Hi, we need a floor-mounted six-axis robot arm for a rental firm that lends robots to press shops and grinding shops. Plan on 200 a year. It has to carry 210 kg, with the load's centre up to 300 mm straight out from the tool face, at a working radius of 2,463 mm to the wrist centre. The tool face is ISO 9409-1-160-6-M10. They want at least 80°/s on the three big axes and 100°/s on the wrist, 300° of turn at the base, and repeatability within ±0.3 mm. It must also be able to work on a machine behind it without turning the base.

These units move from site to site. Keep the arm under 1,600 kg for their lifting gear, and the base within 900 x 800 mm, connectors included, because it goes on their steel risers with M20 bolts. The control cabinet is separate and runs on 380 V three-phase. The arm gets unplugged for every move and mustn't forget its position when that happens, or during routine upkeep.

Expect rough treatment: grinding dust, oil mist, and people who teach bad programs. If one of the three big axes runs past its range at full speed and full load, the arm has to stop itself, and the firm wants to swap a few small parts and carry on. If the power fails, it must hold its load where it is. The gearboxes should last 5,000 hours with the axes averaging 5 rpm.

## Design

**What 210 kg does at full stretch**

The load weighs 210 × 9.81 = 2,060 N. With the lower arm leaning 75° forward and the forearm level, its centre lies 1,031 + 1,090 + 250 + 300 = 2,671 mm ahead of the shoulder. That is 5,500 N·m on J2 before any link is counted. At the wrist the lever is 550 mm, so J4 and J5 each see 1,130 N·m.

The other hard case is a crash: an axis at full speed meets its end with the motor still driving.

**Links in series, so that the elbow folds over**

A parallel link could drive the elbow from a motor at the shoulder. It goes flat within half a turn, though, and the forearm has to swing from pointing down in front to pointing backward. I put J3's motor and reducer in the elbow, which gives +80° to −185°. With the arm upright and J3 at −180°, the tool face stands 1,020 mm behind the base's axis.

The lengths follow from the radius: 320 forward to the shoulder, 1,067 of lower arm, then 225 up and 1,090 along. J2 ends at 75°, so the lower arm never lies level and gives 1,067 × sin 75° = 1,031 mm. The wrist then reaches 320 + 1,031 + √(225² + 1,090²) = 2,464 mm. A lower arm of 1,030 would make 2,463 mm only if it lay level, and at 75° it would fall 35 mm short.

**Springs carry the shoulder**

A 6 kW motor of 38 N·m through 190:1 at 80% gives J2 5,776 N·m. The load alone nearly uses that up, so the shoulder needs balancing. A counterweight 0.7 m behind the shoulder would need about 1,130 kg to give 7.5 kN·m at full lean, which breaks the mass limit.

Three nested springs in a swinging housing do it instead. They pull 19.6 kN with the arm upright and add 104 N/mm. Over 174 mm of stroke that makes 37.7 kN, on a lever of 200 mm: 7.5 kN·m. The wire reaches 770 MPa, so it is 1,570 MPa spring steel, shot-peened and preset. The housing's trunnions and the rod's eye run in self-aligning bearings, since the turret's two arms yield under that pull.

I estimate that J2 then holds 5,600 N·m at worst, at a middling lean, and J3 5,000 of its 5,144. Both margins are about 3%. With 1.07 kN less preload J2 would hold about 5,730 N·m, and have under 1% in hand. That preload comes from the free lengths of the three springs, 736, 672 and 625 mm.

**Wrist motors behind the elbow**

Motors for J5 and J6 at the wrist would be simpler. They weigh 21 kg, and 21 × 9.81 × 1.09 m adds 225 N·m to J3, which has only 144 to spare. So all three wrist motors sit behind the elbow and drive three concentric shafts through the forearm: a tube of 64 x 46, a tube of 42 x 26 and a bar of 22. Mitre gears turn the inner two drives round the corner.

The price is coupling: J4 drags J5 and J6, and J5 drags J6. The controller takes that out.

**Reducers that are also the joints**

Each axis turns on a bought cycloidal reducer with its own main bearings. Only J5 has another, a 6012 that carries the far cheek of the wrist's head. I take the lower of motor and reducer torque:

- J1: 4,380 N·m, limited by its reducer. I estimate a tilting load of 14,300 N·m on bearings rated at 20,600.
- J4: 14 × 123 × 0.78 = 1,343 N·m.
- J5: 14 × 147.7 × 0.75 = 1,551 N·m.
- J6: 10.5 × 89.2 × 0.73 = 684 N·m.

J1's reducer is hollow, so the cables rise through its middle, and its motor stands to one side on a 24:84 spur pair. Those teeth are not ground after hardening. Their 0.2 mm of play at 105 mm radius, divided by 51, is 0.1 mm at a flange 2,714 mm out. That leaves most of the ±0.3 mm for the reducers and the links' flexing.

**Iron castings for 200 a year**

Turret, lower arm, elbow, forearm and wrist are hollow, curved and full of seats. Welded, each would be many plates to fit, stress-relieve and machine. Sand casting with cores suits 200 a year. It asks for draft, radii and 3 mm of stock on most machined faces. The base is cast iron, the castings above it ductile iron.

The lower arm is a box about 270 x 246 with 18 mm walls. Its worst load is the J2 stop: 410 kN × 192 mm = 79 kN·m. If all of that reached mid-arm, it would make about 60 MPa.

The three concentric shafts are turned from 42CrMo4, and gears are hobbed or milled from 16MnCr5. Each reducer's carrier is centred on its link by a pilot and clocked by a diamond pin, which doesn't fight the pilot.

**Stops that are used up**

Rubber buffers short enough to fit would give back much of the energy. I use mild steel cups that fold and are then renewed, each on one M8 screw. J2's cup is Ø38 with a 6.5 mm wall and 45 mm long. It has 20 mm of stroke, and is spent before the arm meets the balancer. J1's stop has a nose 24 mm wide and slides between two cups in the base, so the cups take nothing from the ±175°.

The controller holds J1 to 98°/s and J2 to 92°/s. At the 100 and 94°/s that the gearing allows, the long lower arm would bring their cups about 3% more energy than they are sized for.

**Cables and the memory of position**

Twelve motor cables and three earth leads run as one bundle. J1 twists it 175° over a free metre. The cables for the elbow loop into the hollow lower arm and leave through a bent steel duct that passes the wrist motors' swing, then loop to the elbow. The wrist has no wires.

Two cells on a small board in the base keep the encoders' turn counts. They feed in on the arm's side of the signal socket, so the plug can be out. Each cell feeds through its own diode, so that one can be changed while the other holds. The board comes out with its hatch.

**Building and servicing it**

The order is base and J1 reducer, turret, lower arm, balancer, elbow, forearm with its shafts, wrist, then harness. The balancer is assembled in a guarded press, and a split spacer behind the eye holds the springs until the pins are in. The same spacer is needed to take it out. Every gear room that is greased in service has plugs, and Ø6 gauge holes reset each axis's zero.

**Check against the brief**

The model doesn't yet have the changes called for below: it still has the three stops as described above, and J2's backward range of 60°.

- Load: not shown yet. The sums for held loads leave 3% in hand on J2 and J3, but rest on estimated link masses and nominal spring forces. Before release the links must be weighed, the springs measured and both joints worked out again.
- Radius: met, 2,464 mm with J2 at the end of its range. Tool face: met, six M10 on a 160 mm circle round a Ø100 pilot. Work behind the base: met, with the tool face 1,020 mm behind its axis.
- Base turn: met, 350°.
- Speed: the controller allows 92°/s or more on the big axes and 118°/s or more on the wrist, under 3,000 rpm. These are short bursts on peak current; full load is to be tested.
- Repeatability: to be tested.
- Mass: met, 1,435 kg. Base: about 816 x 687 mm with its sockets, which leaves 84 mm of the 900 for the cabinet's plugs. These aren't in the model, so the fit stays open until plugs are chosen that stand out no further. Eight Ø22 holes take the M20 bolts.
- Supply: met, 380 V, about 15 kVA.
- Position kept when unplugged or during a cell change: provided for, to be tested.
- Power failure: every motor has a spring brake. J2's and J3's must hold about 30 N·m at the motor, which the motors' specification has still to name; to be tested.
- Overrun: missed. The cups are sized to stop each big axis, but the blow runs on through the other joints. Most of J2's 79 kN·m reaches J1's main bearings, rated at 20,600 N·m. J3's 215 kN × 184 mm = 40 kN·m bears on J2's reducer, good for 12,250 at start and stop, and J1's blow tilts J2's bearings. So a crash at full speed and load means inspecting the reducers, not just changing cups. The cabinet cuts the drive once a big axis leaves its range, and a key switch lets that axis be driven back slowly. This ends the motor's push, but not the swing of arm and load. Before release all three stops must yield further and push less, until each blow, added to the load held, stays within the emergency-stop ratings of the reducers it passes through. J2's backward range must end sooner for that, since the balancer leaves its cup little more than 20 mm; the room past its forward end is still to be checked. No cup has been crushed yet. The wrist has only the controller's limits.
- Gearbox life: 6,000 h at 5 rpm by rating for the held loads; the renters' real cycles are to be tested.
- Dust and oil: lip seals, O-rings, gaskets and joint sealant, to be tested. The two open cable loops lie in conduit, but the branches to the motors are bare. They need conduit too, and the model has none there.
- Volume: the processes suit 200 a year.

design.py (build123d, millimetres) builds the pieces and their assembly, and ends with product, the parts list, where each made piece names the folder of its shop programs. Its other words: bodies: what moves as one, the first standing still; joins: how the copies of a body hold; joints: a tree, each at 0 in the pose drawn; flexible: thin and springy; loops: pins that close a linkage; couples: gears, screws, belts and cables; springs: their two ends; cables: drawn only; order: each copy with the way it comes from, and how far; show: about six seconds of the product at work; stands: false if it is held, hung or bolted down; mounted: what a wall, door or bench holds; yearly: how many are made in a year; spec: the ratings, loads, sizes and flows of such a product; drives: what moves each axis; tools: tool points with their payload; tolerances: datums, sizes and fits that matter, by piece. Part 1 of 5:

FILE: design.py
import functools
import math
from collections import namedtuple

from build123d import *


def polar(r, angle, centre=(0, 0)):
    return centre[0] + r * math.cos(math.radians(angle)), centre[1] + r * math.sin(math.radians(angle))


def circle_of(count, r, start=0):
    return [polar(r, start + k * 360 / count) for k in range(count)]


def groups_of(count, r, pitch, middles=(90, 210, 330)):
    return [polar(r, middle + (k - (count - 1) / 2) * pitch) for middle in middles for k in range(count)]


ONE = [(0, 0)]


def corners_of(x, y):
    return [(x, y), (-x, y), (-x, -y), (x, -y)]


def up(z, x=0, y=0):
    return Plane((x, y, z), (1, 0, 0), (0, 0, 1))


def down(z, x=0, y=0):
    return Plane((x, y, z), (1, 0, 0), (0, 0, -1))


def near(y, x=0, z=0):
    return Plane((x, y, z), (1, 0, 0), (0, -1, 0))


def far(y, x=0, z=0):
    return Plane((x, y, z), (1, 0, 0), (0, 1, 0))


def front(x, y=0, z=0):
    return Plane((x, y, z), (0, 1, 0), (1, 0, 0))


def rear(x, y=0, z=0):
    return Plane((x, y, z), (0, 1, 0), (-1, 0, 0))


# ---- Axes
SHOULDER_X, SHOULDER_Z = 320, 665
ARM_LENGTH, ELBOW_OFFSET, FOREARM_LENGTH, FLANGE_X = 1067, 225, 1090, 250
J2_POSE, J3_POSE = -29.2, 13.6
RANGES = {"J1": (-175, 175), "J2": (-60, 75), "J3": (-185, 80), "J4": (-360, 360), "J5": (-115, 115), "J6": (-360, 360)}
POSE = {"J2": J2_POSE, "J3": J3_POSE}

# ---- Shop sizes
STOCK, DRAFT, LEAD_IN, BREAK = 3, 1.2, 0.8, 0.4
SKIN_BREAK = 1  # the chamfer where a machined face meets the cast skin, which wanders
SLIP, CENTRED, WIDE, EASY = 0.04, 0.08, 0.1, 0.15  # off a small pilot; off a reducer's, in a milled bore; off a wide one that carries no motor's shaft; off the spigot of a cover or tube
TIGHT, SNUG = 0.02, 0.012  # on a pressed shaft; on a bearing's seat, and between a gear and its keyed journal
SHIM, END_GAP = 0.5, 0.5  # behind each mitre gear, picked from 0.1 to 1 to set its backlash; left at the end of a clamped shaft, and behind a ring that doesn't locate
END_PLAY = 0.1  # of the J6 shaft between its end bearings, set by a picked shim behind the rear one
PITCH = {3: 0.5, 4: 0.7, 5: 0.8, 6: 1, 8: 1.25, 10: 1.5, 12: 1.75, 16: 2}
CLEAR = {3: 3.4, 4: 4.5, 5: 5.5, 6: 6.6, 8: 9, 10: 11, 12: 13.5, 16: 17.5}
HEAD = {3: 5.5, 4: 7, 5: 8.5, 6: 10, 8: 13, 10: 16, 12: 18, 16: 24}
SINK = {5: 10, 6: 11, 8: 15, 10: 18, 12: 20}
Key = namedtuple("Key", "w h seat way")  # DIN 6885; the low form on tubes. seat: depth in the shaft, way: depth in the hub
KEYS = {20: Key(6, 6, 3.5, 2.8), 22: Key(6, 6, 3.5, 2.8), 35: Key(10, 8, 5, 3.3), 40: Key(12, 6, 3.9, 2.4), 60: Key(18, 7, 4.4, 2.9)}
Ring = namedtuple("Ring", "bore d w")  # bearings, lip seals and their tracks
B6002, B6004, B6012, B6911 = Ring(15, 32, 9), Ring(20, 42, 12), Ring(60, 95, 18), Ring(55, 80, 13)
B6804, B6808, TUBE_SEAL = Ring(20, 32, 7), Ring(40, 52, 7), Ring(85, 105, 8)
B2207, GE40, GE40_BALL, GE40_INNER_W = Ring(35, 72, 28), Ring(40, 62, 22), 53, 28
NOSE_SEAL, SHAFT5_SEAL, SHAFT6_SEAL, SLEEVE_SEAL, WRIST_SEAL, WIPER = Ring(75, 95, 8), Ring(45, 52, 4), Ring(24, 30, 4), Ring(50, 62, 7), Ring(65, 95, 10), Ring(50, 58, 5)
TRACK5, TRACK6, SLEEVE_TRACK = Ring(40, SHAFT5_SEAL.bore, 10), Ring(20, SHAFT6_SEAL.bore, 10), Ring(40, SLEEVE_SEAL.bore, 14)
SEAL_LEAD, SEAL_RISE, SEAL_SET, SLEEVE_SET = 20, {24: 1, 45: 1.25, 50: 1.75, 75: 2.25, 85: 2.25}, 4, 6  # the cone that opens a lip (DIN 3760): degrees, and its rise at each diameter; from a track's nose to its seal
Circlip = namedtuple("Circlip", "d t groove slot beam lug")  # DIN 472
IDLER_CLIP, EYE_CLIP, NOSE_CLIP = Circlip(B6002.d, 1.2, 33.7, 1.3, 3.2, 5.4), Circlip(B2207.d, 2.5, 75, 2.65, 6.4, 7.8), Circlip(B6012.d, 3, 98.5, 3.15, 7.8, 8.8)
TAIL_CLIP, SLEEVE_CLIP = Circlip(B6911.bore, 2, 52, 2.15, 5, 7.2), Circlip(B6911.d, 2.4, 83.5, 2.65, 6, 0)  # DIN 471; a spiral one in a DIN 472 groove, which has no eyes and so clears the shim
CORD, GROOVE, MOTOR_RING, WRIST_RING, ROOT_RING, TUBE_RING, J1_RING = 2, (3, 1.5), 120, 115, 180, 92, 365  # O-rings
ZERO_D, ZERO_DEPTH = 6, 6  # a gauge hole in both links of each axis: the two lie in one plane with the axis when it stands at 0, and its encoder is set there
DOWEL_D, DOWEL_L = 8, 20
DIAMOND_D, DIAMOND_LAND = 7.94, 1.8  # a pin that clocks a piece about its pilot or dowel is relieved toward it, and takes up 0.12 either way in their distance

# ---- Bought reducers, from the seat of the case toward the output
Reducer = namedtuple("Reducer", "ratio d flange body back front out face bore case_screw case_holes out_screw out_holes dowel")
J1_SKIPPED = (48, 60, 72, 84, 96, 108, 216, 228, 240, 300, 312, 324)  # under the motor and the far balancer arm
R1 = Reducer(51, 400, 60, 380, 0, 100, 300, 110, 140, 16, [polar(165, a) for a in range(0, 360, 12) if a not in J1_SKIPPED], 16, circle_of(18, 122, 10), (100, 0))
R2 = Reducer(190, 324, 30, 278, 35, 97, 250, 107, 56, 12, circle_of(24, 150, 7.5), 12, groups_of(9, 104, 12.3) + groups_of(3, 81, 20.5), (0, -104))
R3 = Reducer(171, 304, 56, 262, 35, 80, 240, 90, 56, 10, circle_of(20, 141, 9), 12, groups_of(6, 103, 13.6) + groups_of(2, 79, 22), (0, -103))
R4 = Reducer(41, 234, 34, 194, 30, 64, 180, 72, 76, 8, groups_of(6, 107, 8.5, (45, 135, 225, 315)), 8, groups_of(8, 80, 11.5, (60, 180, 300)), (80, 0))
R5 = Reducer(81, 200, 18, 160, 14, 52, 140, 62, 64, 8, circle_of(12, 91, 15), 8, groups_of(5, 60, 16.5) + groups_of(2, 43, 44), (0, -58))
R6 = Reducer(56, 180, 14, 146, 24, 30, 130, 38, 40, 6, circle_of(16, 82, 11.25), 8, circle_of(12, 39, 15), (57, 0))
PILOT = 6  # depth of the recess that centres a link on its reducer
WAY_D, WAY_RING, J1_INLET_ANGLE = 8, 10, 100  # grease enters J1 to J3 at the carrier's face, through an O-ring, and leaves on the motor's side
J1_WAY, J2_WAY, J3_WAY = polar(137, -J1_INLET_ANGLE), polar(108, 30), polar(103, 30)
DRAW_L, DRAW_IN = {"J2": 160, "J3": 70}, 18  # the M10 screws that draw these input gears onto their motors' shoulders, and how far they enter the shafts

# ---- Bought servo motors, from the face of the flange
Motor = namedtuple("Motor", "half notch flange length spigot holes screw shaft reach shoulder encoder tail socket")
LARGE_MOTOR = Motor(88, 54, 20, 330, 114.3, circle_of(4, 100, 45), 12, 35, 79, 10, 90, 45, 68)
WRIST_MOTOR = Motor(65, 42, 14, 226, 110, circle_of(4, 72.5, 45), 8, 22, 55, 12, 70, 48, 50)
SHORT_MOTOR = WRIST_MOTOR._replace(length=184)

# ---- Gears: module, teeth
Gear = namedtuple("Gear", "m z")
J1_PINION, J1_WHEEL = Gear(2.5, 24), Gear(2.5, 84)
J4_PINION, J4_WHEEL = Gear(2, 24), Gear(2, 72)
J5_PINION, J5_WHEEL = Gear(2, 34), Gear(2, 62)
J6_PINION, J6_WHEEL = Gear(2, 27), Gear(2, 43)
SPUR, IDLER = Gear(2, 30), Gear(2, 29)
BACKLASH = 0.1  # the flanks stay as hobbed or milled and hardened, not ground
Mitre = namedtuple("Mitre", "m z face bore hub back collar")  # back: from the apex to what its shim lies on
LARGE_MITRE, SMALL_MITRE = Mitre(4, 20, 13, 40, 60, 75, 44), Mitre(3, 16, 9, 20, 32, 44, 24)
TAIL_D, TAIL_END, MITRE_KEY_L = 54, 152, 32  # the tail of the J5 shaft's mitre gear, from the apex
TAIL_CLIP_Z, TAIL_LAND, SLEEVE_LIP = -LARGE_MITRE.back - B6911.w - SHIM, 7, 5  # its bearing locates the shaft, between two picked shims; how far the seats run on past it, for the rings


def centres(a, b):
    return a.m * (a.z + b.z) / 2


# ---- Base
BASE_HALF, FOOT_Z, PLATE_Z, BASE_Z, BASE_WALL = 342, 6, 32, 213, 20
NOTCH_IN, NOTCH_OUT, FOOT_FROM, FOOT_BLEND = 196, 280, 182, 7
FLOOR_HOLES = [(sx * x, sy * y) for x, y in ((312, 250), (250, 312)) for sx, sy in corners_of(1, 1)]  # M20 anchors
BOX_X, BOX_HALF, BOX_Z, BLOCK_Z = -436, 280, 265, 300
NECK_R, LIP_R, NECK_Z, LIP_Z = 219, 226, 338, 320
MOUTH_R = 215  # the well flares inside the lip, which so freezes no later than the neck
PANEL_HALF, PANEL_Z = 58, 135
J1_SEAT_Z, DECK_Z, DECK_T, DECK_PAD_R = 346, 196, 30, 156
RIBS, RIB_T, RIB_Z = 8, 16, 133  # under the deck, from its pad to the walls
POST = (205, 230, -24, 24)  # on the front of the neck
INLET_R, INLET_Z = 233, 226  # the pad of J1's grease inlet, on the far side of the neck
J1_FOOT_Z = J1_SEAT_Z - R1.face
TUBE_BORE, TUBE_FLANGE, TUBE_HOLES = 75, 130, circle_of(4, 56, 45)
PLATE_X, PLATE_MID, PLATE_SIZE, PLATE_T = BOX_X - 4, 148, (380, 210), 4  # connector plate
PLATE_HOLES = [(y, z) for y in (-178, -60, 60, 178) for z in (-93, 93)]
PLATE_MOUTH, BULKHEAD_Y = (328, 160), -105  # the connector box is shut all round; the cables leave it by a grommet in the base's rear wall
GASKET_T, GASKET_GAP = 3, 2
DOG_HOLES, DOG_PAD, DOG_TOP = [(x, y) for x in (262, 288) for y in (-22, 22)], (245, 303, -72, 72), 356  # the dog's foot
DOG_DOWELS, DOG_DOWEL_D, DOG_DOWEL_L, DOG_DOWEL_IN = [(263, -52), (263, 52)], 20, 50, 28  # they take the blow, and the screws only its tilt
DOG_DOWEL_SEAT = 19.99  # N7, so that every m6 dowel is tight, and none drops out

# ---- Hard stops of J1 to J3. Each overrun ends on a cup of mild steel, which folds and is then renewed.
# They stop the axes from full speed and reach with 210 kg, the rotor and the motor still driving, with up to 220, 410 and 215 kN. J2's is spent before the arm meets the balancer
Cup = namedtuple("Cup", "d wall length stroke")
CUPS, BUFFER_FLOOR = {"J1": Cup(34, 5, 100, 62), "J2": Cup(38, 6.5, 45, 20), "J3": Cup(32, 5, 60, 36)}, 8
STOP_POCKET, STOP_POCKET_Z, STOP_SCREW_X, STOP_PAD = (-352, -306, -135, 135), 258, -368, (-397, -301, -142, 142)  # J1's stop slides in the base between two cups
OVERRUN, J2_LUGS, J3_LUG = 1, (-25, 166), (34.5, 57.5)  # degrees: past the ends of the range; the faces of the turret's and the elbow's lugs
LUG_IN, LUG_OUT, LUG_OVER = 24, 22, 20  # how far a lug of the arm stands out round its two cups

# ---- Turret
DISC_R, DISC_Z, BELLY_Z, FLOOR_Z, GEAR_ROOM_Z = 240, 342, 358, 385, 374
CHEEK_R, J2_SEAT_Y, J2_MOTOR_Y, BLOCK_Y, CHEEK_REAR = 176, -135, 25, -185, 148
J1_MOTOR_ANGLE, J1_MOTOR_Z = 80, 450
J1_MOTOR_AT = polar(centres(J1_PINION, J1_WHEEL), J1_MOTOR_ANGLE)
J1_GEAR_Z, J1_GEAR_W, J1_GEAR_PILOT, J1_GEAR_HOLES = 350, 20, 100, circle_of(8, 60)
EYE_AT, PORT_AT, PORT_D = (418, 851), (299, 417), 80
SADDLE, SADDLE_WALL = [(-170, 364), (-70, 364), (-70, 425), (-280, 498)], 15  # the box between the balancer arms, under the balancer's swing
REAR_LUG = [(170, J2_LUGS[1]), (212, J2_LUGS[1]), (212, 186), (170, 192)]  # radius and angle about the shoulder

# ---- Balancer, along its rod from the trunnions
TRUNNION_X, TRUNNION_Z, BALANCER_Y, CRANK = -354, 678, -290, 200
CAN_R, CAN_BORE, CAN_REAR, CAN_FRONT, CAN_WALL, CAN_BOSS = 138, 246, -197, 360, 25, 150
COVER_R, COVER_T, COVER_HOLES = 143, 26, circle_of(8, 130.5, 22.5)
PIN_D, PIN_SEAT, PIN_HEAD, PIN_HEAD_T, PIN_HOLES, CHEEK_OUT = 50, 60, 112, 10, circle_of(4, 44, 45), 178
CAN_FACE, CAN_HOLE = 148, 52  # the faces of the trunnions' bosses, and the holes behind their bearings
BUSH_L, BUSH_FLANGE, BUSH_T = 20, 68, 2
GLAND_D, GLAND_SEAT, GLAND_T, GLAND_HOLES = 96, 70, 16, circle_of(4, 41.5, 45)
EYE_R, EYE_W, EYE_NECK, ROD_THREAD, ROD_PITCH, ROD_SCREWED = 46, 54, 92, 36, 2, 36
EYE_SHOULDER, CRANK_SHOULDER = 64, 43  # beside the rings of the eye's bearing
ROD_L, ROD_HEAD, SEAT_T, GUIDE_D, GUIDE_L = 558, 70, 12, 25, 268  # from the eye's neck to the head
ROD_HEAD_T, ROD_BORE, ROD_DRILLED, ROD_RELIEF, ROD_VENT, EYE_LOCK = 12, 26, 250, 33, 4, (-72, 0)
Spring = namedtuple("Spring", "outer wire coils free")
SPRINGS = [Spring(239, 24, 8.5, 736), Spring(183, 20, 10.5, 672), Spring(135, 16, 14, 625)]  # 60Si2MnA of 1570 MPa, preset and shot-peened, 770 MPa at full lean; together 104 N/mm, and 19.6 kN with the arm upright
FORK_GAP, FORK_HALF, CRANK_L, CRANK_HEAD, CRANK_HEAD_T, CRANK_SUNK, CRANK_BOSS = 62, 70, 120, 68, 6, 30, 84
CRANK_BACK, CRANK_BACK_D = 29, 45  # a boss inside the far cheek, faced through the near one, on which a spacer backs the bearing's inner ring

# ---- Lower arm, along z from the shoulder
HUB2_R, HUB3_R, ARM_WALL, ARM_EDGE, RIM = 157, 139, 18, 15, 10
BOW_FRONT, BOW_REAR = (210, 460), (-60, 540)
CROWN = [(-175, -322), (0, -388), (226, -432), (500, -443), (863, -417), (1067, -370), (1222, -306)]  # z, y of the outer face
ARM_INNER_Y, ARM_STEP_Z, HUB_FLOOR_Y = -197, 859, -274
LEDGE_R, LEDGE_H = 126, 37  # round the floor of the shoulder's well; it runs out straight up the arm
ARM_PADS, LOW_WINDOW, WINDOW_D = [(136, 222), (-52, 222), (138, 860), (-50, 865)], (60, 330), TUBE_BORE
HIGH_WINDOW, DUCT_D, DUCT_BORE, DUCT_BOSS, DUCT_BOSS_Y, DUCT_IN = (5, 560), 60, 50, 90, -165, 40
DUCT_STRAIGHT, DUCT_BEND, DUCT_BEND_R, DUCT_RUN = 100, 30, 180, 190
Stop = namedtuple("Stop", "cup z r y root tips zero")  # a lug on the arm: its cups, its axis, the radius and plane of the cups, the angles of their tips, its gauge hole
ARM_STOPS = {"J2": Stop(CUPS["J2"], 0, 192, -166, -201, (J2_LUGS[0] + RANGES["J2"][1] + OVERRUN, J2_LUGS[1] + RANGES["J2"][0] - OVERRUN), polar(186, 74)),
             "J3": Stop(CUPS["J3"], ARM_LENGTH, 184, -184, -233, (J3_LUG[1] - RANGES["J3"][0] + OVERRUN, J3_LUG[0] - RANGES["J3"][1] - OVERRUN), polar(185, 270))}

# ---- Elbow and forearm, along x from the elbow
J3_SEAT_Y, J3_MOTOR_Y, BOX_FRONT, BOX_Y, ROOT_X, ROOT_SPIGOT = -148, -70, 236, 126, 240, 170
BARREL_Y = J3_MOTOR_Y - 2
J3_FLOOR = 29  # between the motor's face and the grease room, so that its screws' holes stay blind
ROOT_R, ROOT_T, SPIGOT_L, ROOT_HOLES, ROOT_DOWEL = 140, 19, 14, circle_of(12, 122), (0, 102)
TUBE_R, TUBE_IN, J4_SEAT_X, NOSE_X, NOSE_BEARING_X, FOREARM_PADS = 79, 61, 792, 205, 217, (452, 604)
BAND_X, BAND_OUT = (160, 189), 7  # the ridge round the root, down the sides of the box and round the elbow's axis
NAME_PAD, NAME_PAD_X, RIVET_HOLES = (-92, 92, -42, 66), BOX_FRONT + 3.5, [(y, z) for y in (-82, 82) for z in (-32, 56)]
MOTOR_X, J6_MOTOR_X, GEAR_ROOM_X, GEARBOX_X, GEARBOX_Y = 69, 54, (90, 163), 175, 141
MOTOR_ANGLE = {"J4": 135, "J5": 45, "J6": 290}
MOTOR_AT = {j: polar(centres(a, b), MOTOR_ANGLE[j], (0, ELBOW_OFFSET)) for j, a, b in (("J4", J4_PINION, J4_WHEEL), ("J5", J5_PINION, J5_WHEEL), ("J6", J6_PINION, J6_WHEEL))}
MESH_X, WHEEL_W = {"J4": 141, "J5": 117, "J6": 93}, 18  # rear faces of the wheels
SHAFT4_X, SHAFT4_END, SHAFT4_D, SHAFT4_BORE = 163, 815, 64, 46
SHAFT5_D, SHAFT5_BORE, SHAFT6_D = 42, 26, 22
WASHER_D, WASHER_T, SPACER_D, SPACER_L = 28, 3, 25, 42
LOCK_D, LOCK_L, J4_LOCK_Z, J5_LOCK_Z, MITRE_LOCK_Z, TAIL_LOCK_Z = 5, 8, 56, 21, -57, -134  # the set screws of the large hubs, each on its key

# ---- Wrist, along x from the crossing of its axes
WRIST_X = J4_SEAT_X + R4.face - FOREARM_LENGTH
WRIST_R, WRIST_T, NECK_D, BARREL_R, J5_SEAT_Y = 95, 24, 132, 70, -77
WRIST_SEAT = (182, 141)  # the ring on the flange that is faced for the heads of its screws
BODY_FAR_Y = SMALL_MITRE.back + B6012.w + END_GAP + WRIST_SEAL.w
SLEEVE_D, SLEEVE_FLANGE, SLEEVE_T, SLEEVE_HOLES = 92, 130, 10, circle_of(4, 56, 45)
RING_R, RING_BORE, RIM_HOLES, RIM_T, DISC_T = 133, 226, circle_of(16, 123), 12, 25
RING_Y = J5_SEAT_Y - R5.face
NOSE_R, J6_SEAT_X, FAR_CHEEK = 96, 187, (77, SMALL_MITRE.back + 2 * B6004.w + SPACER_L)
CROSS_X = 2 * centres(SPUR, IDLER)
CROSS_BORE, CARTRIDGE_D, CARTRIDGE_T, CARTRIDGE_HOLES = WRIST_SEAL.bore, 96, 10, circle_of(6, 40, 30)  # far side
SPUR_Y, SPUR_W, IDLER_SHANK, IDLER_SEAT, LID_H, LID_RADII, LID_CHAMFER = FAR_CHEEK[1] + 3, 16, 12, 9, 38, (74, 66), 2
LID_HOLES = [polar(65, a) for a in (85, 148, 212, 275)] + [polar(57, a, (CROSS_X, 0)) for a in (0, 85, 275)]
LID_DOWELS = [polar(66, 180), polar(58, 42, (CROSS_X, 0))]  # the cover carries the idler; its joint takes flange sealant
TOOL_D, TOOL_T, TOOL_PILOT, TOOL_HOLES, TOOL_DOWEL = 200, 13, 100, circle_of(6, 80), polar(80, 90)  # ISO 9409-1-160-6-M10

# ---- Grease plugs M10 x 1: an inlet and an outlet to each gear room, and one to the balancer's eye and to its gland
J1_OUTLET, J2_OUTLET, J3_OUTLET, LID_PLUG = (-92, 16), (0, -101), (-102, 0), (0, 44)
J1_INLET = Plane((*polar(INLET_R, J1_INLET_ANGLE), INLET_Z), (0, 0, 1), polar(1, J1_INLET_ANGLE))
GEARBOX_PLUGS, NOSE_PLUG = [near(-GEARBOX_Y, 135, 283), far(GEARBOX_Y, 135, 283)], down(6 - NOSE_R, 138)
EYE_PLUG = Plane(polar(EYE_R, 250), (0, 0, 1), polar(1, 250))
GLAND_PLUG = front(GLAND_D / 2, 0, GLAND_T / 2)

# ---- Cable clips: the middle of the two screws on the turret and on the elbow, and how far the cables' middle lies beside and above a clip's
BEAM_Y, TURRET_CLIP, ELBOW_CLIP, CLIP_AT, CLIP_BORE = -111, (62, 620), (-117, -60), (40, 27), DUCT_BORE
CLIP_HOLES = [(0, -13), (0, 13)]
BRACKET_T, BRACKET_W, BRACKET_R, BRACKET_CORNER = 8, 50, 10, 6  # the elbow's two clips stand in line on a bracket, and hold the loop's end parallel to J3, beyond the wrist motors
BRACKET_TOE, BRACKET_BACK, BRACKET_H, BRACKET_CLIPS = -15, 38, 250, (225, 155)  # from its screws, and from the barrel's face
BRACKET_HOLES = [(y, height + z) for height in BRACKET_CLIPS for y, z in CLIP_HOLES]

# ---- Earth points (IEC 60204-1): each has a machined face that is masked from the paint, and an M6 screw that holds one lead on a toothed washer and nothing else
EARTH_FACE, EARTH_SUNK, EARTH_DEPTH, TOOTHED_T, TERMINAL_T, TERMINAL_L, TERMINAL_D = 36, 1, 12, 0.7, 1, 16, 6
BASE_EARTH, EARTH_PAD, EARTH_HOLES = rear(-BASE_HALF - 8, 0, 175), (-12, 108, -12, 18), [(24 * k, 0) for k in range(5)]  # a pad in the connector box
TURRET_EARTH, ARM_EARTH, ELBOW_EARTH = far(J2_MOTOR_Y, SHOULDER_X - 107, SHOULDER_Z), far(ARM_INNER_Y - EARTH_SUNK, 140, 300), far(BARREL_Y - EARTH_SUNK, -112, 45)

# ---- Frames of the links as drawn
ARM = Pos(SHOULDER_X, 0, SHOULDER_Z) * Rot(0, J2_POSE, 0)
ELBOW = ARM * Pos(0, 0, ARM_LENGTH) * Rot(0, J3_POSE, 0)
FOREARM = ELBOW * Pos(0, 0, ELBOW_OFFSET)
WRIST = FOREARM * Pos(FOREARM_LENGTH, 0, 0)
_trunnion, _crank = Vector(TRUNNION_X, BALANCER_Y, TRUNNION_Z), (ARM * Pos(-CRANK, BALANCER_Y, 0)).position
BALANCER = Plane(_trunnion, Vector(0, 1, 0).cross(_crank - _trunnion), _crank - _trunnion).location
EYE_Z = (_crank - _trunnion).length
ROD_Z = EYE_Z - EYE_NECK - ROD_L
SPRING_L = CAN_FRONT - CAN_WALL - ROD_Z - SEAT_T


# ======== Sketches and features ========
Cut = namedtuple("Cut", "kind plane spots d depth more")
CUTS = []  # the machined features of the piece in hand, in their order; its programs are written from them


def outline(*corners):
    """A closed sketch through corners (x, y); a third number rounds the corner, or chamfers it if negative."""
    points, runs = [Vector(c[0], c[1]) for c in corners], []
    for k, corner in enumerate(corners):
        p, size = points[k], corner[2] if len(corner) > 2 else 0
        a, b = (points[k - 1] - p).normalized(), (points[(k + 1) % len(points)] - p).normalized()
        half = math.radians(a.get_angle(b)) / 2
        back = size / math.tan(half) if size > 0 else -size
        middle = [p + (a + b).normalized() * (size / math.sin(half) - size)] if size > 0 else []
        runs.append([p + a * back, *middle, p + b * back] if size else [p])
    edges = []
    for run, after in zip(runs, runs[1:] + runs[:1]):
        if len(run) > 1:
            edges.append(Edge.make_three_point_arc(*run) if len(run) == 3 else Edge.make_line(*run))
        if (after[0] - run[-1]).length > 1e-6:
            edges.append(Edge.make_line(run[-1], after[0]))
    face = Face(Wire(edges))
    return face if face.normal_at().Z > 0 else -face


def belt(*circles):
    """The sketch that a belt takes round circles (x, y, r), anticlockwise; a negative r presses in from outside."""
    spans = []
    for (x0, y0, r0), (x1, y1, r1) in zip(circles, circles[1:] + circles[:1]):
        spans.append(math.degrees(math.atan2(y1 - y0, x1 - x0) - math.acos((r0 - r1) / math.hypot(x1 - x0, y1 - y0))))
    edges = []
    for k, (x, y, r) in enumerate(circles):
        start, end, after = spans[k - 1], spans[k], circles[(k + 1) % len(circles)]
        sweep = (end - start) % 360 if r > 0 else -((start - end) % 360)
        edges.append(Edge.make_three_point_arc(*(polar(r, start + sweep * f, (x, y)) for f in (0, 0.5, 1))))
        edges.append(Edge.make_line(polar(r, end, (x, y)), polar(after[2], end, after[:2])))
    return Face(Wire(edges))


def oblong(x0, x1, y0, y1, r=0):
    return outline((x0, y0, r), (x1, y0, r), (x1, y1, r), (x0, y1, r))


def disc(r, x=0, y=0):
    return Face(Wire.make_circle(r, up(0, x, y)))


def eased(solid, r, *planes):
    """The solid with the edges rounded that lie in the planes, or chamfered if r is negative."""
    on = lambda edge, plane: all(abs(plane.to_local_coords(edge @ t).Z) < 1e-4 for t in (0, 0.4, 1))
    edges = [e for e in solid.edges() if any(on(e, p) for p in planes)]
    return solid.fillet(r, edges) if r > 0 else solid.chamfer(-r, None, edges)


def slab(plane, sketch, height, edge=0, taper=0, both=False):
    """The sketch extruded from the plane, with draft, and with its top edge, or both edges, rounded."""
    way = Vector(0, 0, height)
    solid = Solid.extrude_taper(sketch, way, taper) if taper else Solid.extrude(sketch, way)
    return plane.location * (eased(solid, edge, up(height), *[up(0)] * both) if edge else solid)


def blended(plane, sketch, height, r, edge=0, taper=0):
    """A slab that stands on a wide, thin floor, with a blend round its foot."""
    solid = slab(Plane.XY, sketch, height, edge, taper).fuse(slab(down(0), disc(600), 1))
    return plane.location * solid.fillet(r, [e for e in solid.edges() if abs(e.center().Z) < 1e-4 and not e.is_closed])


def spun(plane, *corners):
    """A section of corners (r, z) revolved about the plane's normal."""
    return plane.location * Solid.revolve(Plane.XZ.location * outline(*corners), 360, Axis.Z)


def rod(plane, d, height, bore=0):
    return spun(plane, (bore / 2, 0), (d / 2, 0), (d / 2, height), (bore / 2, height))


def turned(*corners):
    CUTS.append(Cut("turn", Plane.XY, [], 0, 0, corners))
    revolve(Plane.XZ.location * outline(*corners), Axis.Z)


def take(plane, spots, tool):
    add([plane.location * Pos(x, y) * tool for x, y in spots], mode=Mode.SUBTRACT)


def point_of(d):
    return d / 2 / math.tan(math.radians(59)) if d <= 25 else 0


def drilled(plane, spots, d, depth, sink=None):
    """Holes of the full diameter to the depth; sink: diameter and depth of a counterbore."""
    CUTS.append(Cut("drill", plane, spots, d, depth, sink))
    mouth = [(sink[0] / 2, 1), (sink[0] / 2, -sink[1]), (d / 2, -sink[1])] if sink else [(d / 2, 1)]
    take(plane, spots, spun(Plane.XY, (0, 1), *mouth, (d / 2, -depth), (0, -depth - point_of(d))))


def clearance(plane, spots, screw, depth, sunk=0):
    drilled(plane, spots, CLEAR[screw], depth + 0.5, (SINK[screw], sunk) if sunk else None)


def tapped(plane, spots, size, depth, pitch=0):
    pitch = pitch or PITCH[size]
    core, drill = round(size - pitch, 1), depth + 2 * pitch
    CUTS.append(Cut("tap", plane, spots, size, depth, (pitch, core, drill)))
    take(plane, spots, spun(Plane.XY, (0, 1), (size / 2, 1), (size / 2, -depth), (core / 2, -depth), (core / 2, -drill), (0, -drill - point_of(core))))


def countersunk(plane, spots, d):
    """Breaks the mouths of holes of this size."""
    CUTS.append(Cut("sink", plane, spots, d + 1, 0, None))
    take(plane, spots, spun(Plane.XY, (0, 1), (d / 2 + 1.5, 1), (d / 2 - 1, -1.5), (0, -1.5)))


def reamed(plane, spots, d, depth):
    CUTS.append(Cut("ream", plane, spots, d, depth, None))
    take(plane, spots, spun(Plane.XY, (0, 1), (d / 2, 1), (d / 2, -depth), (0, -depth - 0.3 * d)))


def blind_reamed(plane, spots, d, depth):
    """A reamed hole whose drill goes past the reamer."""
    drill = d - 0.25
    reamed(plane, spots, d, depth)
    take(plane.offset(-depth - 0.6), spots, spun(Plane.XY, (0, 1), (drill / 2, 1), (drill / 2, 0), (0, -point_of(drill))))


def bored(plane, d, depth, cored=0, lead=LEAD_IN):
    """A seat of H7 with its lead-in; cored: the hole that is there before."""
    CUTS.append(Cut("bore", plane, [(0, 0)], d, depth, (cored, lead)))
    mouth = [(d / 2 + lead, 0), (d / 2, -lead)] if lead else []
    add(spun(plane, (0, 0.5), (d / 2 + lead, 0.5), *mouth, (d / 2, -depth), (0, -depth)), mode=Mode.SUBTRACT)


def dowelled(plane, spot):
    """The hole for the dowel of the part that lies on the plane; spot: as that part has it."""
    reamed(plane, [(spot[0], -spot[1])], DOWEL_D, DOWEL_L / 2 + 1)


def zeroed(plane):
    reamed(plane, ONE, ZERO_D, ZERO_DEPTH)


def grooved(plane, bore):
    """The groove of an O-ring in a face."""
    CUTS.append(Cut("groove", plane, [(0, 0)], bore + GROOVE[0], GROOVE[1], GROOVE[0]))
    add(rod(plane.offset(-GROOVE[1]), bore + 2 * GROOVE[0], GROOVE[1] + 0.2, bore), mode=Mode.SUBTRACT)


def recessed(plane, clip, snug=False):
    """The groove of a circlip in a bore or on a shaft; the plane is the face of the ring that it holds. snug: the groove's spare width lies under that ring, which so has no play."""
    plane = plane.offset(clip.t - clip.slot) if snug else plane
    CUTS.append(Cut("recess", plane, ONE, clip.groove, clip.slot, clip.d))
    add(rod(plane, clip.groove, clip.slot) if clip.groove > clip.d else rod(plane, clip.d + 1, clip.slot, clip.groove), mode=Mode.SUBTRACT)


def seal_lead(d, z):
    """The corners of the cone at the end z of a seal's track."""
    return [(d / 2, z - SEAL_RISE[d] / math.tan(math.radians(SEAL_LEAD))), (d / 2 - SEAL_RISE[d], z)]


def faced(plane, d, inner=0, stock=STOCK):
    """Takes the stock off a ring of the casting, down to the plane."""
    CUTS.append(Cut("face", plane, [(0, 0)], d, stock, inner))
    add(rod(plane, d, stock + 0.5, inner), mode=Mode.SUBTRACT)


def planed(plane, x0, x1, y0, y1, r, over=0, stock=STOCK):
    """Takes the stock off a pad, down to the plane; over: how far the cutter runs past it."""
    x0, x1, y0, y1 = x0 - over, x1 + over, y0 - over, y1 + over
    CUTS.append(Cut("plane", plane, [(x0, y0), (x1, y1)], 2 * r, stock, None))
    add(slab(plane, oblong(x0, x1, y0, y1, r), stock + 0.5), mode=Mode.SUBTRACT)


def broken(plane, x0, x1, y0, y1, r):
    """Breaks the edge of a pocket in the plane."""
    CUTS.append(Cut("break", plane, [(x0, y0), (x1, y1)], 2 * r, BREAK, None))
    add(slab(plane.offset(-2 * BREAK), oblong(x0 + BREAK, x1 - BREAK, y0 + BREAK, y1 - BREAK, r - BREAK), 3 * BREAK, taper=-45), mode=Mode.SUBTRACT)


def keyway(d):
    key = KEYS[d]
    CUTS.append(Cut("keyway", Plane.XY, [], d, 0, key))
    extrude(oblong(0, d / 2 + key.way, -key.w / 2, key.w / 2), 300, both=True, mode=Mode.SUBTRACT)


def key_at(d, z):
    """The floor of a keyseat in a shaft along z, its x along the shaft."""
    return Plane((d / 2 - KEYS[d].seat, 0, z), (0, 0, 1), (1, 0, 0))


def lock_at(d, z):
    """The outer end of the set screw that stands on the key."""
    return front(d / 2 - KEYS[d].seat + KEYS[d].h + LOCK_L, 0, z)


def locked(d, hub, z):
    tapped(front(hub / 2, 0, z), ONE, LOCK_D, (hub - d) / 2 + 1)


def key_shape(w, length):
    return belt((-(length - w) / 2, 0, w / 2), ((length - w) / 2, 0, w / 2))


def keyseat(d, z, length):
    CUTS.append(Cut("keyseat", key_at(d, z), [], KEYS[d].w, KEYS[d].seat, length))
    add(slab(key_at(d, z), key_shape(KEYS[d].w, length), 10), mode=Mode.SUBTRACT)


def flank(m, z, top):
    """A gap's flank from the root up to the radius top: radius, and angle from the middle of the gap."""
    pitch, base, root = m * z / 2, m * z / 2 * math.cos(math.radians(20)), m * (z / 2 - 1.25)
    involute = lambda r: math.tan(a := math.acos(min(base / r, 1))) - a
    angle = lambda r: math.degrees((math.pi * m / 2 + BACKLASH) / 2 / pitch + involute(r) - involute(pitch))
    low = max(base, root)
    return [(r, angle(r)) for r in [root] * (root < base) + [low + (top - low) * f for f in (0, 0.12, 0.35, 0.65, 1)]]


def gap(m, z):
    """One tooth gap, on the x axis of a spur gear."""
    side = [polar(r, a) for r, a in flank(m, z, m * (z / 2 + 1.15))]
    other = [(x, -y) for x, y in side]
    edges = [Edge.make_line(side[0], other[0]), Edge.make_line(side[-1], other[-1])]
    for points in (side, other):
        edges += [Edge.make_line(*points[:2])] * (len(points) > 5) + [Edge.make_spline([Vector(p) for p in points[-5:]])]
    return Wire(edges)


def hobbed(gear, z0, z1):
    """Involute teeth, one of them on the x axis."""
    CUTS.append(Cut("hob", Plane.XY, [], z0, z1, gear))
    tool = slab(up(z0 - 0.5), Face(gap(*gear)), z1 - z0 + 1)
    add([Rot(0, 0, (k + 0.5) * 360 / gear.z) * tool for k in range(gear.z)], mode=Mode.SUBTRACT, clean=False)


def tip(gear):
    return gear.m * (gear.z / 2 + 1)


def on_cone(mitre, share, height):
    """Radius and height of a point at that share of the cone distance, and that many modules above the pitch cone."""
    return share * (mitre.m * mitre.z / 2 + height * mitre.m / math.sqrt(2)), share * (-mitre.m * mitre.z / 2 + height * mitre.m / math.sqrt(2))


def toe(mitre):
    return 1 - mitre.face / (mitre.m * mitre.z / math.sqrt(2))


def back_cone(mitre):
    """The plane of the equivalent spur gear, which touches the back cone."""
    return Plane((0, 0, -mitre.m * mitre.z), (1, 0, 1), (1, 0, -1))


def mitre_teeth(mitre):
    """Straight bevel teeth toward the apex at the origin, one of them on the x axis."""
    CUTS.append(Cut("mitre", Plane.XY, [], 0, 0, mitre))
    heel = back_cone(mitre).location * gap(mitre.m, mitre.z * math.sqrt(2))
    tool = Solid.make_loft([heel.scale(f, about=(0, 0, 0)) for f in (toe(mitre) - 0.03, 1.03)], ruled=True)
    add([Rot(0, 0, (k + 0.5) * 360 / mitre.z) * tool for k in range(mitre.z)], mode=Mode.SUBTRACT)


# ======== Castings: each as it leaves the sand, then as machined ========
CAST_CHAMFER = -STOCK - SKIN_BREAK  # round a pad: it is deeper than the stock, so the edge stays broken


def base_plan(inset=0, r=10):
    half, a, b = BASE_HALF - inset, NOTCH_IN - inset, NOTCH_OUT - 0.4 * inset
    quarter = [(half, a), (b, a), (a, b), (a, half)]
    turns = [lambda x, y: (x, y), lambda x, y: (-y, x), lambda x, y: (-x, -y), lambda x, y: (y, -x)]
    return outline(*[(*turn(*p), r) for turn in turns for p in quarter])


def base_room():
    """The hollows of the base: the ribbed one, open below, and the connector box, open toward its plate."""
    room = slab(up(-40), base_plan(BASE_WALL, 12), BASE_Z - DECK_T + 40, 10, DRAFT)
    vaults = [slab(up(160), oblong(x0, x1, -158, 158, 12), z - 160, 8, DRAFT) for x0, x1, z in ((-316, -214, BOX_Z - 22), (-291, -263, BLOCK_Z - 20))]
    rib = slab(up(RIB_Z), oblong(DECK_PAD_R + 4, BASE_HALF, -RIB_T / 2, RIB_T / 2, 6), BLOCK_Z - RIB_Z)
    room = room.fuse(*vaults, spun(Plane.XY, (0, 160), (DECK_PAD_R + 2, 160), (DECK_PAD_R, DECK_Z, 3), (0, DECK_Z))).cut(*[Rot(0, 0, k * 360 / RIBS) * rib for k in range(RIBS)])
    w, h = PLATE_MOUTH
    tunnel = slab(rear(-BASE_HALF, 0, PLATE_MID), oblong(-w / 2, w / 2, -h / 2, h / 2, 20), 150, both=True, edge=10)
    wings = slab(up(PLATE_Z + 18), oblong(BOX_X + 18, -BASE_HALF - 18, 20 - BOX_HALF, BOX_HALF - 20, 12), BOX_Z - PLATE_Z - 38, 8, both=True)
    tunnel -= slab(BASE_EARTH.offset(-12), oblong(*EARTH_PAD, 6), 12 + STOCK)
    return room.fuse(tunnel, wings, rod(front(-BASE_HALF - 5, BULKHEAD_Y, PLATE_MID), WINDOW_D, 40))


@functools.cache
def base_casting():
    with BuildPart() as base:
        square = oblong(-BASE_HALF, BASE_HALF, -BASE_HALF, BASE_HALF, 14)
        add(slab(down(PLATE_Z), square, PLATE_Z - FOOT_Z, taper=DRAFT))
        add([Rot(0, 0, a) * slab(down(FOOT_Z), oblong(FOOT_FROM, BASE_HALF - 0.6, FOOT_FROM, BASE_HALF - 0.6, 14), FOOT_Z + STOCK, taper=DRAFT) for a in range(0, 360, 90)])
        add(slab(up(PLATE_Z), base_plan(), BASE_Z - PLATE_Z, 6, DRAFT))
        box, y = -BASE_HALF + 4, NOTCH_IN - 3
        hump = outline((BOX_X, -BOX_HALF, 12), (box, -BOX_HALF, 12), (box, -y, 8), (-130, -y, 60), (-130, y, 60), (box, y, 8), (box, BOX_HALF, 12), (BOX_X, BOX_HALF, 12))
        add(slab(up(PLATE_Z), hump, BOX_Z - PLATE_Z, 6, DRAFT))
        feet = slab(up(PLATE_Z - 2), oblong(0.6 - BASE_HALF, BASE_HALF - 0.6, 0.6 - BASE_HALF, BASE_HALF - 0.6, 14), 2 * FOOT_BLEND, taper=DRAFT)
        add([blended(up(PLATE_Z), plan, 3 * FOOT_BLEND, FOOT_BLEND, taper=DRAFT) & feet for plan in (base_plan(), hump)])
        block = outline((-338, -179, 8), (-250, -179, 8), (-250, 179, 8), (-338, 179, 8), (-400, 70, 8), (-400, -70, 8))
        add(slab(up(BOX_Z - 8), block, BLOCK_Z - BOX_Z + 8, 4, DRAFT))
        x0, x1, _, y = STOP_PAD
        add(slab(up(BLOCK_Z - 4), outline((x1, -y, 6), (x1, y, 6), (x0 + 44, y, 6), (x0 + 3, 69, 6), (x0 + 3, -69, 6), (x0 + 44, -y, 6)), 4 + STOCK, taper=DRAFT))
        x0, x1, _, y = STOP_POCKET
        add(slab(down(BLOCK_Z + STOCK), oblong(x0 + STOCK, x1 - STOCK, STOCK - y, y - STOCK, 8), BLOCK_Z - STOP_POCKET_Z, 3, DRAFT), mode=Mode.SUBTRACT)
        add(spun(Plane.XY, (0, DECK_Z), (NECK_R + 14, DECK_Z), (NECK_R + 14, BASE_Z), (NECK_R, BASE_Z, 12), (NECK_R, LIP_Z, 3), (LIP_R, LIP_Z, 3), (LIP_R, NECK_Z, 3), (0, NECK_Z)))
        add(blended(up(BASE_Z), oblong(*POST, 4), LIP_Z - BASE_Z - 4, FOOT_BLEND, 3) & rod(up(BASE_Z - 2, NECK_R), 100, LIP_Z))
        add(Rot(0, 0, J1_INLET_ANGLE) * slab(up(BASE_Z - 2), oblong(NECK_R - 8, INLET_R, -15, 15, 4), 2 * (INLET_Z - BASE_Z) + 4, 3))
        add(slab(up(PLATE_Z), oblong(-PANEL_HALF, PANEL_HALF, -BASE_HALF - 2.5, -BASE_HALF + 12, 5), PANEL_Z - PLATE_Z, 1.5, DRAFT))
        w, h = PLATE_SIZE
        add(slab(rear(BOX_X + 10, 0, PLATE_MID), oblong(-w / 2 - 2, w / 2 + 2, -h / 2 - 2, h / 2 + 2, 12), BOX_X + 10 - PLATE_X))
        add(base_room(), mode=Mode.SUBTRACT)
        add(spun(Plane.XY, (0, DECK_Z - STOCK), (148, DECK_Z - STOCK), (149, DECK_Z + 5), (0, DECK_Z + 5)))
        well, seat = R1.d / 2 + 4, J1_FOOT_Z + STOCK
        add(spun(Plane.XY, (0, 150), (40, 150), (40, seat), (R1.out / 2 - STOCK, seat), (R1.out / 2 - STOCK, J1_FOOT_Z + PILOT), (well, J1_FOOT_Z + PILOT, 4),
                 (well + 2, LIP_Z + 2), (MOUTH_R, NECK_Z), (MOUTH_R, NECK_Z + 5), (0, NECK_Z + 5)), mode=Mode.SUBTRACT)
    return base.part


def make_base():
    with BuildPart() as base:
        add(base_casting())
        for x, y in corners_of(*[(BASE_HALF + FOOT_FROM) / 2] * 2):
            faced(down(0, x, y), 228)
        faced(down(DECK_Z), 302, 70)
        bored(down(DECK_Z), TUBE_SEAL.bore + 1, R1.face - 60, 80)
        grooved(down(DECK_Z), TUBE_RING)
        bored(up(J1_FOOT_Z + PILOT), R1.out, PILOT, 80)
        planed(up(BLOCK_Z), *STOP_PAD, 8, 3)
        planed(up(STOP_POCKET_Z), *STOP_POCKET, 8, stock=BLOCK_Z - STOP_POCKET_Z)
        broken(up(BLOCK_Z), *STOP_POCKET, 8)
        clearance(down(DECK_Z), R1.out_holes, R1.out_screw, J1_FOOT_Z - DECK_Z)
        dowelled(up(J1_FOOT_Z), R1.dowel)
        tapped(down(DECK_Z), TUBE_HOLES, 6, 14)
        drilled(up(PLATE_Z), FLOOR_HOLES, 22, PLATE_Z + 1)
        countersunk(up(PLATE_Z), FLOOR_HOLES, 22)
        tapped(up(BLOCK_Z, STOP_SCREW_X), ONE, 16, 30)
        tapped(rear(PLATE_X, 0, PLATE_MID), PLATE_HOLES, 6, 13)
        planed(BASE_EARTH, *EARTH_PAD, 8, 3)
        tapped(BASE_EARTH, EARTH_HOLES, 6, EARTH_DEPTH)
        tapped(J1_INLET, ONE, 10, 10, 1)
        drilled(J1_INLET, ONE, WAY_D, INLET_R - math.hypot(*J1_WAY) + 5)
        drilled(up(J1_FOOT_Z), [(J1_WAY[0], -J1_WAY[1])], WAY_D - 2, J1_FOOT_Z - INLET_Z)
        zeroed(far(LIP_R, 0, (LIP_Z + NECK_Z) / 2))
    return base.part


def cradle():
    """The near balancer arm, which curves into the trough under the balancer."""
    out, into = BALANCER_Y - CHEEK_OUT + STOCK, BALANCER_Y - CAN_BOSS - 3
    trough = outline((out, 800), (out, BELLY_Z, 105), (-120, BELLY_Z), (-120, FLOOR_Z - 1), (into, FLOOR_Z - 1, 80), (into, 800))
    side = belt((TRUNNION_X, TRUNNION_Z, 66), (-142, 335, 10), (124, 330, 10), (-150, 415, 183))
    solid = (slab(front(-500), trough, 700) & slab(near(-100), side, 400)).solid()
    return solid.fillet(6, [e for e in solid.edges() if e.center().Y < -121 and side.outer_wire().distance_to((e.center(CenterOf.GEOMETRY).X, e.center(CenterOf.GEOMETRY).Z)) < 0.01 and side.outer_wire().distance_to(((e @ 0).X, (e @ 0).Z)) < 0.01 and rim(solid, e)])


def saddle(inset=0):
    """The box that ties the near balancer arm to the far one, or its hollow, which opens through the far one."""
    out, end = BALANCER_Y - CHEEK_OUT + 14, BEAM_Y + (10 if inset else -4)
    across = outline((out + inset, 600), (out + inset, BELLY_Z + 8 + 1.3 * inset, 94 - inset), (end, BELLY_Z + 8 + 1.3 * inset), (end, 600))
    side = outline(*[(*p, 8) for p in SADDLE]) if not inset else Face(outline(*SADDLE).outer_wire().offset_2d(-inset))
    return (slab(front(-500), across, 700) & slab(near(-90), side, 400)).solid()


def rim(solid, edge):
    """True where the two faces at the edge meet at a corner."""
    a, b = (f.normal_at(edge @ 0.5) for f in solid.faces() if any(edge.is_same(e) for e in f.edges()))
    return a.dot(b) < 0.9


def cheek():
    side = belt((SHOULDER_X, SHOULDER_Z, CHEEK_R), (CHEEK_REAR + 10, BELLY_Z + 10, 10), (318, BELLY_Z + 24, 24))
    face = J2_MOTOR_Y + STOCK
    across = outline((J2_SEAT_Y - STOCK, 300), (165, 300), (165, 400, 40), (face, 540, 30), (face, 900), (J2_SEAT_Y - STOCK, 900))
    solid = (slab(near(200), side, 400) & slab(front(100), across, 450)).solid()
    return solid.fillet(5, [e for e in solid.edges() if rim(solid, e)])

def cheek_rooms():
    """The cored rooms of the cheek: the grease room behind the reducer, and the hollow of the foot."""
    grease = slab(near(J2_MOTOR_Y - 27, SHOULDER_X, SHOULDER_Z), disc(CHEEK_R - 24) & oblong(-120, 200, -200, 200), 94)
    side = outline((168, 382, 12), (320, 382, 12), (422, 540), (168, 540)) - disc(R2.d / 2 + 24, SHOULDER_X, SHOULDER_Z)
    across = outline((BLOCK_Y + 18, 370), (144, 370), (144, 392, 12), (6, 532), (6, 560), (BLOCK_Y + 18, 560))
    foot = (slab(near(200), side, 400) & slab(front(100), across, 400)) - rod(up(300), 400, 300)
    return [eased(grease, 6, near(J2_MOTOR_Y - 27), near(J2_MOTOR_Y - 121)), foot]


@functools.cache
def turret_casting():
    with BuildPart() as turret:
        add(spun(Plane.XY, (0, DISC_Z), (DISC_R, DISC_Z, 4), (DISC_R, BELLY_Z + 1, 6), (216, BELLY_Z + 1, 4), (208, FLOOR_Z, 6), (0, FLOOR_Z)))
        add([cradle(), saddle()])
        add([slab(up(BELLY_Z - 8), disc(DISC_R) & under, 11) for under in (oblong(-164, 92, -260, -140), oblong(154, 260, -182, 159))])  # the rim runs square into trough and cheek
        add(cheek())
        block = outline((CHEEK_REAR + 1, BELLY_Z + 0.5), (336, BELLY_Z + 0.5, 10), (408, 492, 110), (500, 543, 12), (518, 572, 5), (420, 618), (CHEEK_REAR + 1, 560, 6))
        add(slab(near(-112), block - disc(R2.d / 2 + 7, SHOULDER_X, SHOULDER_Z), -112 - BLOCK_Y, 2.5))
        beam = belt((TRUNNION_X, TRUNNION_Z, 34), (-160, BELLY_Z + 8, 6), (200, BELLY_Z + 10, 6), (250, 700, 60)) - outline((-50, FLOOR_Z - 3), (156, FLOOR_Z - 3), (156, 570), (-50, 570, 120))
        add(slab(near(BEAM_Y), beam, 24, 4, both=True))
        add(spun(near(BALANCER_Y + CHEEK_OUT + STOCK, TRUNNION_X, TRUNNION_Z), (0, 0), (65, 0, CAST_CHAMFER), (65, CHEEK_OUT - CAN_BOSS, 2), (0, CHEEK_OUT - CAN_BOSS)))
        add(slab(near(BALANCER_Y - CAN_BOSS - 10, TRUNNION_X, TRUNNION_Z), disc(62), CHEEK_OUT - CAN_BOSS - 10 + STOCK, CAST_CHAMFER))
        add([slab(near(BALANCER_Y - CHEEK_OUT + 12, x, 473), belt((0, -24, 17), (0, 24, 17)), 14, 3) for x in (-168, -43)])
        add(slab(near(-96), belt((*EYE_AT, 38), (340, 790, 30), (415, 770, 30)), 26, 5, both=True))
        add(slab(near(BEAM_Y - 4, SHOULDER_X, SHOULDER_Z), outline(*[(*polar(*p), 3) for p in REAR_LUG]), BEAM_Y - 4 - BLOCK_Y, 2.5))
        add(slab(down(BELLY_Z + 2), oblong(DISC_R - 14, *DOG_PAD[1:], 6), BELLY_Z + 2 - DOG_TOP + STOCK, CAST_CHAMFER))
        add(Rot(0, 0, -59) * slab(front(190, 0, 380), oblong(-54, 54, -19, 19, 9), 56, 6))
        add(Rot(0, 0, -59) * slab(up(BELLY_Z - 4), oblong(190, DISC_R + 1, -92, 92, 8) & disc(DISC_R - 1.5), 8, 3))
        add(slab(up(FLOOR_Z), disc(181) & oblong(100, 200, -108, 200), 500), mode=Mode.SUBTRACT)
        pedestal, half = up(FLOOR_Z - 5, *J1_MOTOR_AT), LARGE_MOTOR.half + 2
        add(rod(pedestal, 126, 50))
        add(slab(up(J1_MOTOR_Z - 25, *J1_MOTOR_AT), oblong(-half, half, -half, half, 10), 25 + STOCK, CAST_CHAMFER))
        add(slab(up(DISC_Z - 5), belt((0, 0, tip(J1_WHEEL) + 6), (*J1_MOTOR_AT, tip(J1_PINION) + 5)), GEAR_ROOM_Z - DISC_Z + 5, 3), mode=Mode.SUBTRACT)
        add([rod(up(DISC_Z), 80, 200), rod(up(DISC_Z + 10, *J1_MOTOR_AT), 72, 200)], mode=Mode.SUBTRACT)
        seat, deep = near(J2_SEAT_Y, SHOULDER_X, SHOULDER_Z), J2_MOTOR_Y - J2_SEAT_Y
        add(spun(seat, (0, 10), (R2.body / 2 - STOCK, 10), (R2.body / 2 - STOCK, -R2.back - 6), (116, -R2.back - 6), (112, 28 - deep, 20), (54, 28 - deep), (54, -deep - 10), (0, -deep - 10)), mode=Mode.SUBTRACT)
        add([*cheek_rooms(), saddle(SADDLE_WALL)], mode=Mode.SUBTRACT)
        add(rod(near(180, *PORT_AT), PORT_D - 2 * STOCK, 400), mode=Mode.SUBTRACT)
    return turret.part


def make_turret():
    with BuildPart() as turret:
        add(turret_casting())
        bored(down(DISC_Z), R1.d, J1_SEAT_Z - DISC_Z, 200)
        grooved(down(J1_SEAT_Z), J1_RING)  # outside the screws, whose holes take flange sealant
        planed(down(DOG_TOP), *DOG_PAD, 8, 3)
        half = LARGE_MOTOR.half + 6
        planed(up(J1_MOTOR_Z, *J1_MOTOR_AT), -half, half, -half, half, 8)
        bored(up(J1_MOTOR_Z, *J1_MOTOR_AT), LARGE_MOTOR.spigot, 7, 72)
        grooved(up(J1_MOTOR_Z, *J1_MOTOR_AT), MOTOR_RING)
        bored(down(GEAR_ROOM_Z), TUBE_SEAL.d, TUBE_SEAL.w, 80)
        bored(down(GEAR_ROOM_Z + TUBE_SEAL.w), TUBE_SEAL.bore + 4, FLOOR_Z - TUBE_SEAL.w - GEAR_ROOM_Z + 1, 80, 0)
        seat, motor = near(J2_SEAT_Y, SHOULDER_X, SHOULDER_Z), far(J2_MOTOR_Y, SHOULDER_X, SHOULDER_Z)
        faced(seat, R2.d + 4, R2.body - 10)
        bored(seat, R2.body, R2.back + 3, R2.body - 2 * STOCK)
        bored(near(BLOCK_Y, *PORT_AT), PORT_D, 19, PORT_D - 2 * STOCK)
        faced(motor, 252, 100, 2 * STOCK)
        bored(motor, LARGE_MOTOR.spigot, 7, 108)
        grooved(motor, MOTOR_RING)
        for face in (near(BALANCER_Y - CHEEK_OUT, TRUNNION_X, TRUNNION_Z), far(BALANCER_Y + CHEEK_OUT, TRUNNION_X, TRUNNION_Z)):
            faced(face, 134)
            tapped(face, PIN_HOLES, 6, 14)
        reamed(near(BALANCER_Y - CHEEK_OUT, TRUNNION_X, TRUNNION_Z), ONE, PIN_SEAT, 2 * CHEEK_OUT + 1)
        clearance(up(FLOOR_Z), R1.case_holes, R1.case_screw, FLOOR_Z - J1_SEAT_Z)
        tapped(up(J1_MOTOR_Z, *J1_MOTOR_AT), LARGE_MOTOR.holes, LARGE_MOTOR.screw, 29)
        tapped(seat, R2.case_holes, R2.case_screw, 24)
        tapped(motor, LARGE_MOTOR.holes, LARGE_MOTOR.screw, 19)
        tapped(down(DOG_TOP), DOG_HOLES, 12, 18)
        reamed(down(DOG_TOP), DOG_DOWELS, DOG_DOWEL_SEAT, DOG_DOWEL_L - DOG_DOWEL_IN + END_GAP)
        tapped(up(FLOOR_Z), [J1_OUTLET], 10, 14, 1)
        tapped(motor, [J2_OUTLET], 10, 34, 1)
        tapped(far(BEAM_Y, *TURRET_CLIP), CLIP_HOLES, 8, 14)
        tapped(TURRET_EARTH, ONE, 6, EARTH_DEPTH)
        for face in (near(-122, *EYE_AT), far(-96, *EYE_AT)):
            drilled(face, ONE, 25, 14)
            countersunk(face, ONE, 25)
        rim_gauge, eye_gauge = far(DISC_R, 0, DISC_Z + 8), near(-122, SHOULDER_X, SHOULDER_Z)
        zeroed(rim_gauge)
        reamed(eye_gauge, [ARM_STOPS["J2"].zero], ZERO_D, 28)  # J2's gauge pin goes through into the arm
        for face, spots, d in ((rim_gauge, ONE, ZERO_D), (eye_gauge, [ARM_STOPS["J2"].zero], ZERO_D), (up(FLOOR_Z), [J1_OUTLET], 10), (motor, [J2_OUTLET], 10)):
            countersunk(face, spots, d)
    return turret.part


def arm_side(inset=0):
    """The arm seen from the side: two hubs and two bows that run into them."""
    def bow(point, way):
        centre, hubs = Vector(point[0] - 2000, point[1]), ((Vector(0, 0), HUB2_R), (Vector(0, ARM_LENGTH), HUB3_R))
        for _ in range(30):  # the centre from which both hubs and the point lie on one circle
            pulls = [((centre - c).length + way * r - (centre - Vector(point)).length, (centre - c).normalized() - (centre - Vector(point)).normalized()) for c, r in hubs]
            (e, a), (f, b) = pulls
            centre -= Vector(e * b.Y - f * a.Y, f * a.X - e * b.X) / (a.X * b.Y - a.Y * b.X)
        ends = [c + (c - centre).normalized() * way * (r - inset) for c, r in hubs]
        return ends[0], Vector(point) + (Vector(point) - centre).normalized() * -way * inset, ends[1]

    ahead, behind = bow(BOW_FRONT, 1), bow(BOW_REAR, -1)
    arcs = (ahead, (ahead[2], (0, ARM_LENGTH + HUB3_R - inset), behind[2]), behind[::-1], (behind[0], (0, inset - HUB2_R), ahead[0]))
    return Wire([Edge.make_three_point_arc(*arc) for arc in arcs])


def crown(inset=0):
    """All that lies inside the arm's outer face."""
    face = Edge.make_spline([Vector(-300, y + inset, z) for z, y in CROWN])
    back = Wire.make_polygon([face @ 1, (-300, 0, CROWN[-1][0]), (-300, 0, CROWN[0][0]), face @ 0], close=False)
    return Solid.extrude(Face(Wire([face, *back.edges()])), Vector(600, 0, 0))


def crown_at(z):
    face = Edge.make_spline([Vector(0, y, z) for z, y in CROWN])
    point = face.intersect(up(z))[0]
    return Plane(point.center(), (1, 0, 0), face.tangent_at(point.center()).cross(Vector(-1, 0, 0)))


def arm_room():
    room = slab(near(ARM_INNER_Y - ARM_WALL), Face(arm_side(ARM_WALL)), 260) & crown(ARM_WALL)
    room -= slab(near(-100), disc(HUB2_R + 2), 400) + slab(near(-100), disc(HUB3_R + 2, 0, ARM_LENGTH), 400)
    room -= slab(front(-300), outline((-180, ARM_STEP_Z - 62), (-180, 1100), (-252, 1100), (-252, ARM_STEP_Z + 10)), 600)
    ways = [slab(up(100), oblong(-66, 74, -392, -312, 14), 100), slab(up(ARM_LENGTH - 170), oblong(-48, 60, -378, -300, 14), 80)]
    ways += [rod(far(-240, *at), d, 90) for at, d in ((LOW_WINDOW, WINDOW_D), (HIGH_WINDOW, DUCT_BORE))]
    floor, out = near(HUB_FLOOR_Y - STOCK), HUB2_R + 10
    ledge = outline((-out, out, 8), (-out, -out, 8), (out, -out, 8), (out, out, 8), (LEDGE_R, out, 8), (LEDGE_R, -LEDGE_R, LEDGE_R), (-LEDGE_R, -LEDGE_R, LEDGE_R), (-LEDGE_R, out, 8))
    wells = [spun(floor, (0, 0), (HUB2_R - RIM - 3, 0, 3), (HUB2_R - RIM, 200), (0, 200)) - blended(floor, ledge, LEDGE_H, 4, 3),
             spun(near(HUB_FLOOR_Y - STOCK, 0, ARM_LENGTH), (0, 0), (HUB3_R - RIM - 1, 0, 4), (HUB3_R - RIM + 1, 200), (0, 200))]
    return max(room.solids(), key=lambda s: s.volume).fuse(*ways, *wells)


def fork_room():
    room = slab(near(BALANCER_Y + FORK_GAP / 2), oblong(-330, -HUB2_R + 9, -130, 130) - disc(HUB2_R + 0.5) + disc(EYE_R + 4, -CRANK) - disc(HUB2_R - 8), FORK_GAP)
    return room - rod(far(BALANCER_Y + CRANK_BACK - STOCK, -CRANK), CRANK_BACK_D, FORK_GAP / 2)


def stop_ends(stop):
    """For each cup of a lug: the angle of its tip, the middle of its foot, and the way that it points."""
    ways = [polar(1, angle + turn) for angle, turn in zip(stop.tips, (-90, 90))]
    return [(angle, polar(stop.r, angle, (-stop.cup.length * x, -stop.cup.length * z)), (x, z)) for angle, (x, z) in zip(stop.tips, ways)]


def stop_lug(stop):
    (a, first, _), (b, second, _) = stop_ends(stop)
    plan = outline(*[(*polar(r, angle, foot), 3) for r, angle, foot in ((-LUG_IN, a, first), (LUG_OUT, a, first), (LUG_OUT, b, second), (-LUG_IN, b, second))])
    return slab(near(stop.root, 0, stop.z), plan, stop.root - stop.y - LUG_OVER, 1.5, DRAFT)


def buffer_seats(stop):
    """The planes on which a lug's cups stand; they lean with its draft."""
    lean = math.tan(math.radians(DRAFT))
    inset = lean * (stop.y - stop.root)
    return [Plane((x - inset * dx, stop.y, stop.z + z - inset * dz), z_dir=(dx, lean, dz)) for _, (x, z), (dx, dz) in stop_ends(stop)]
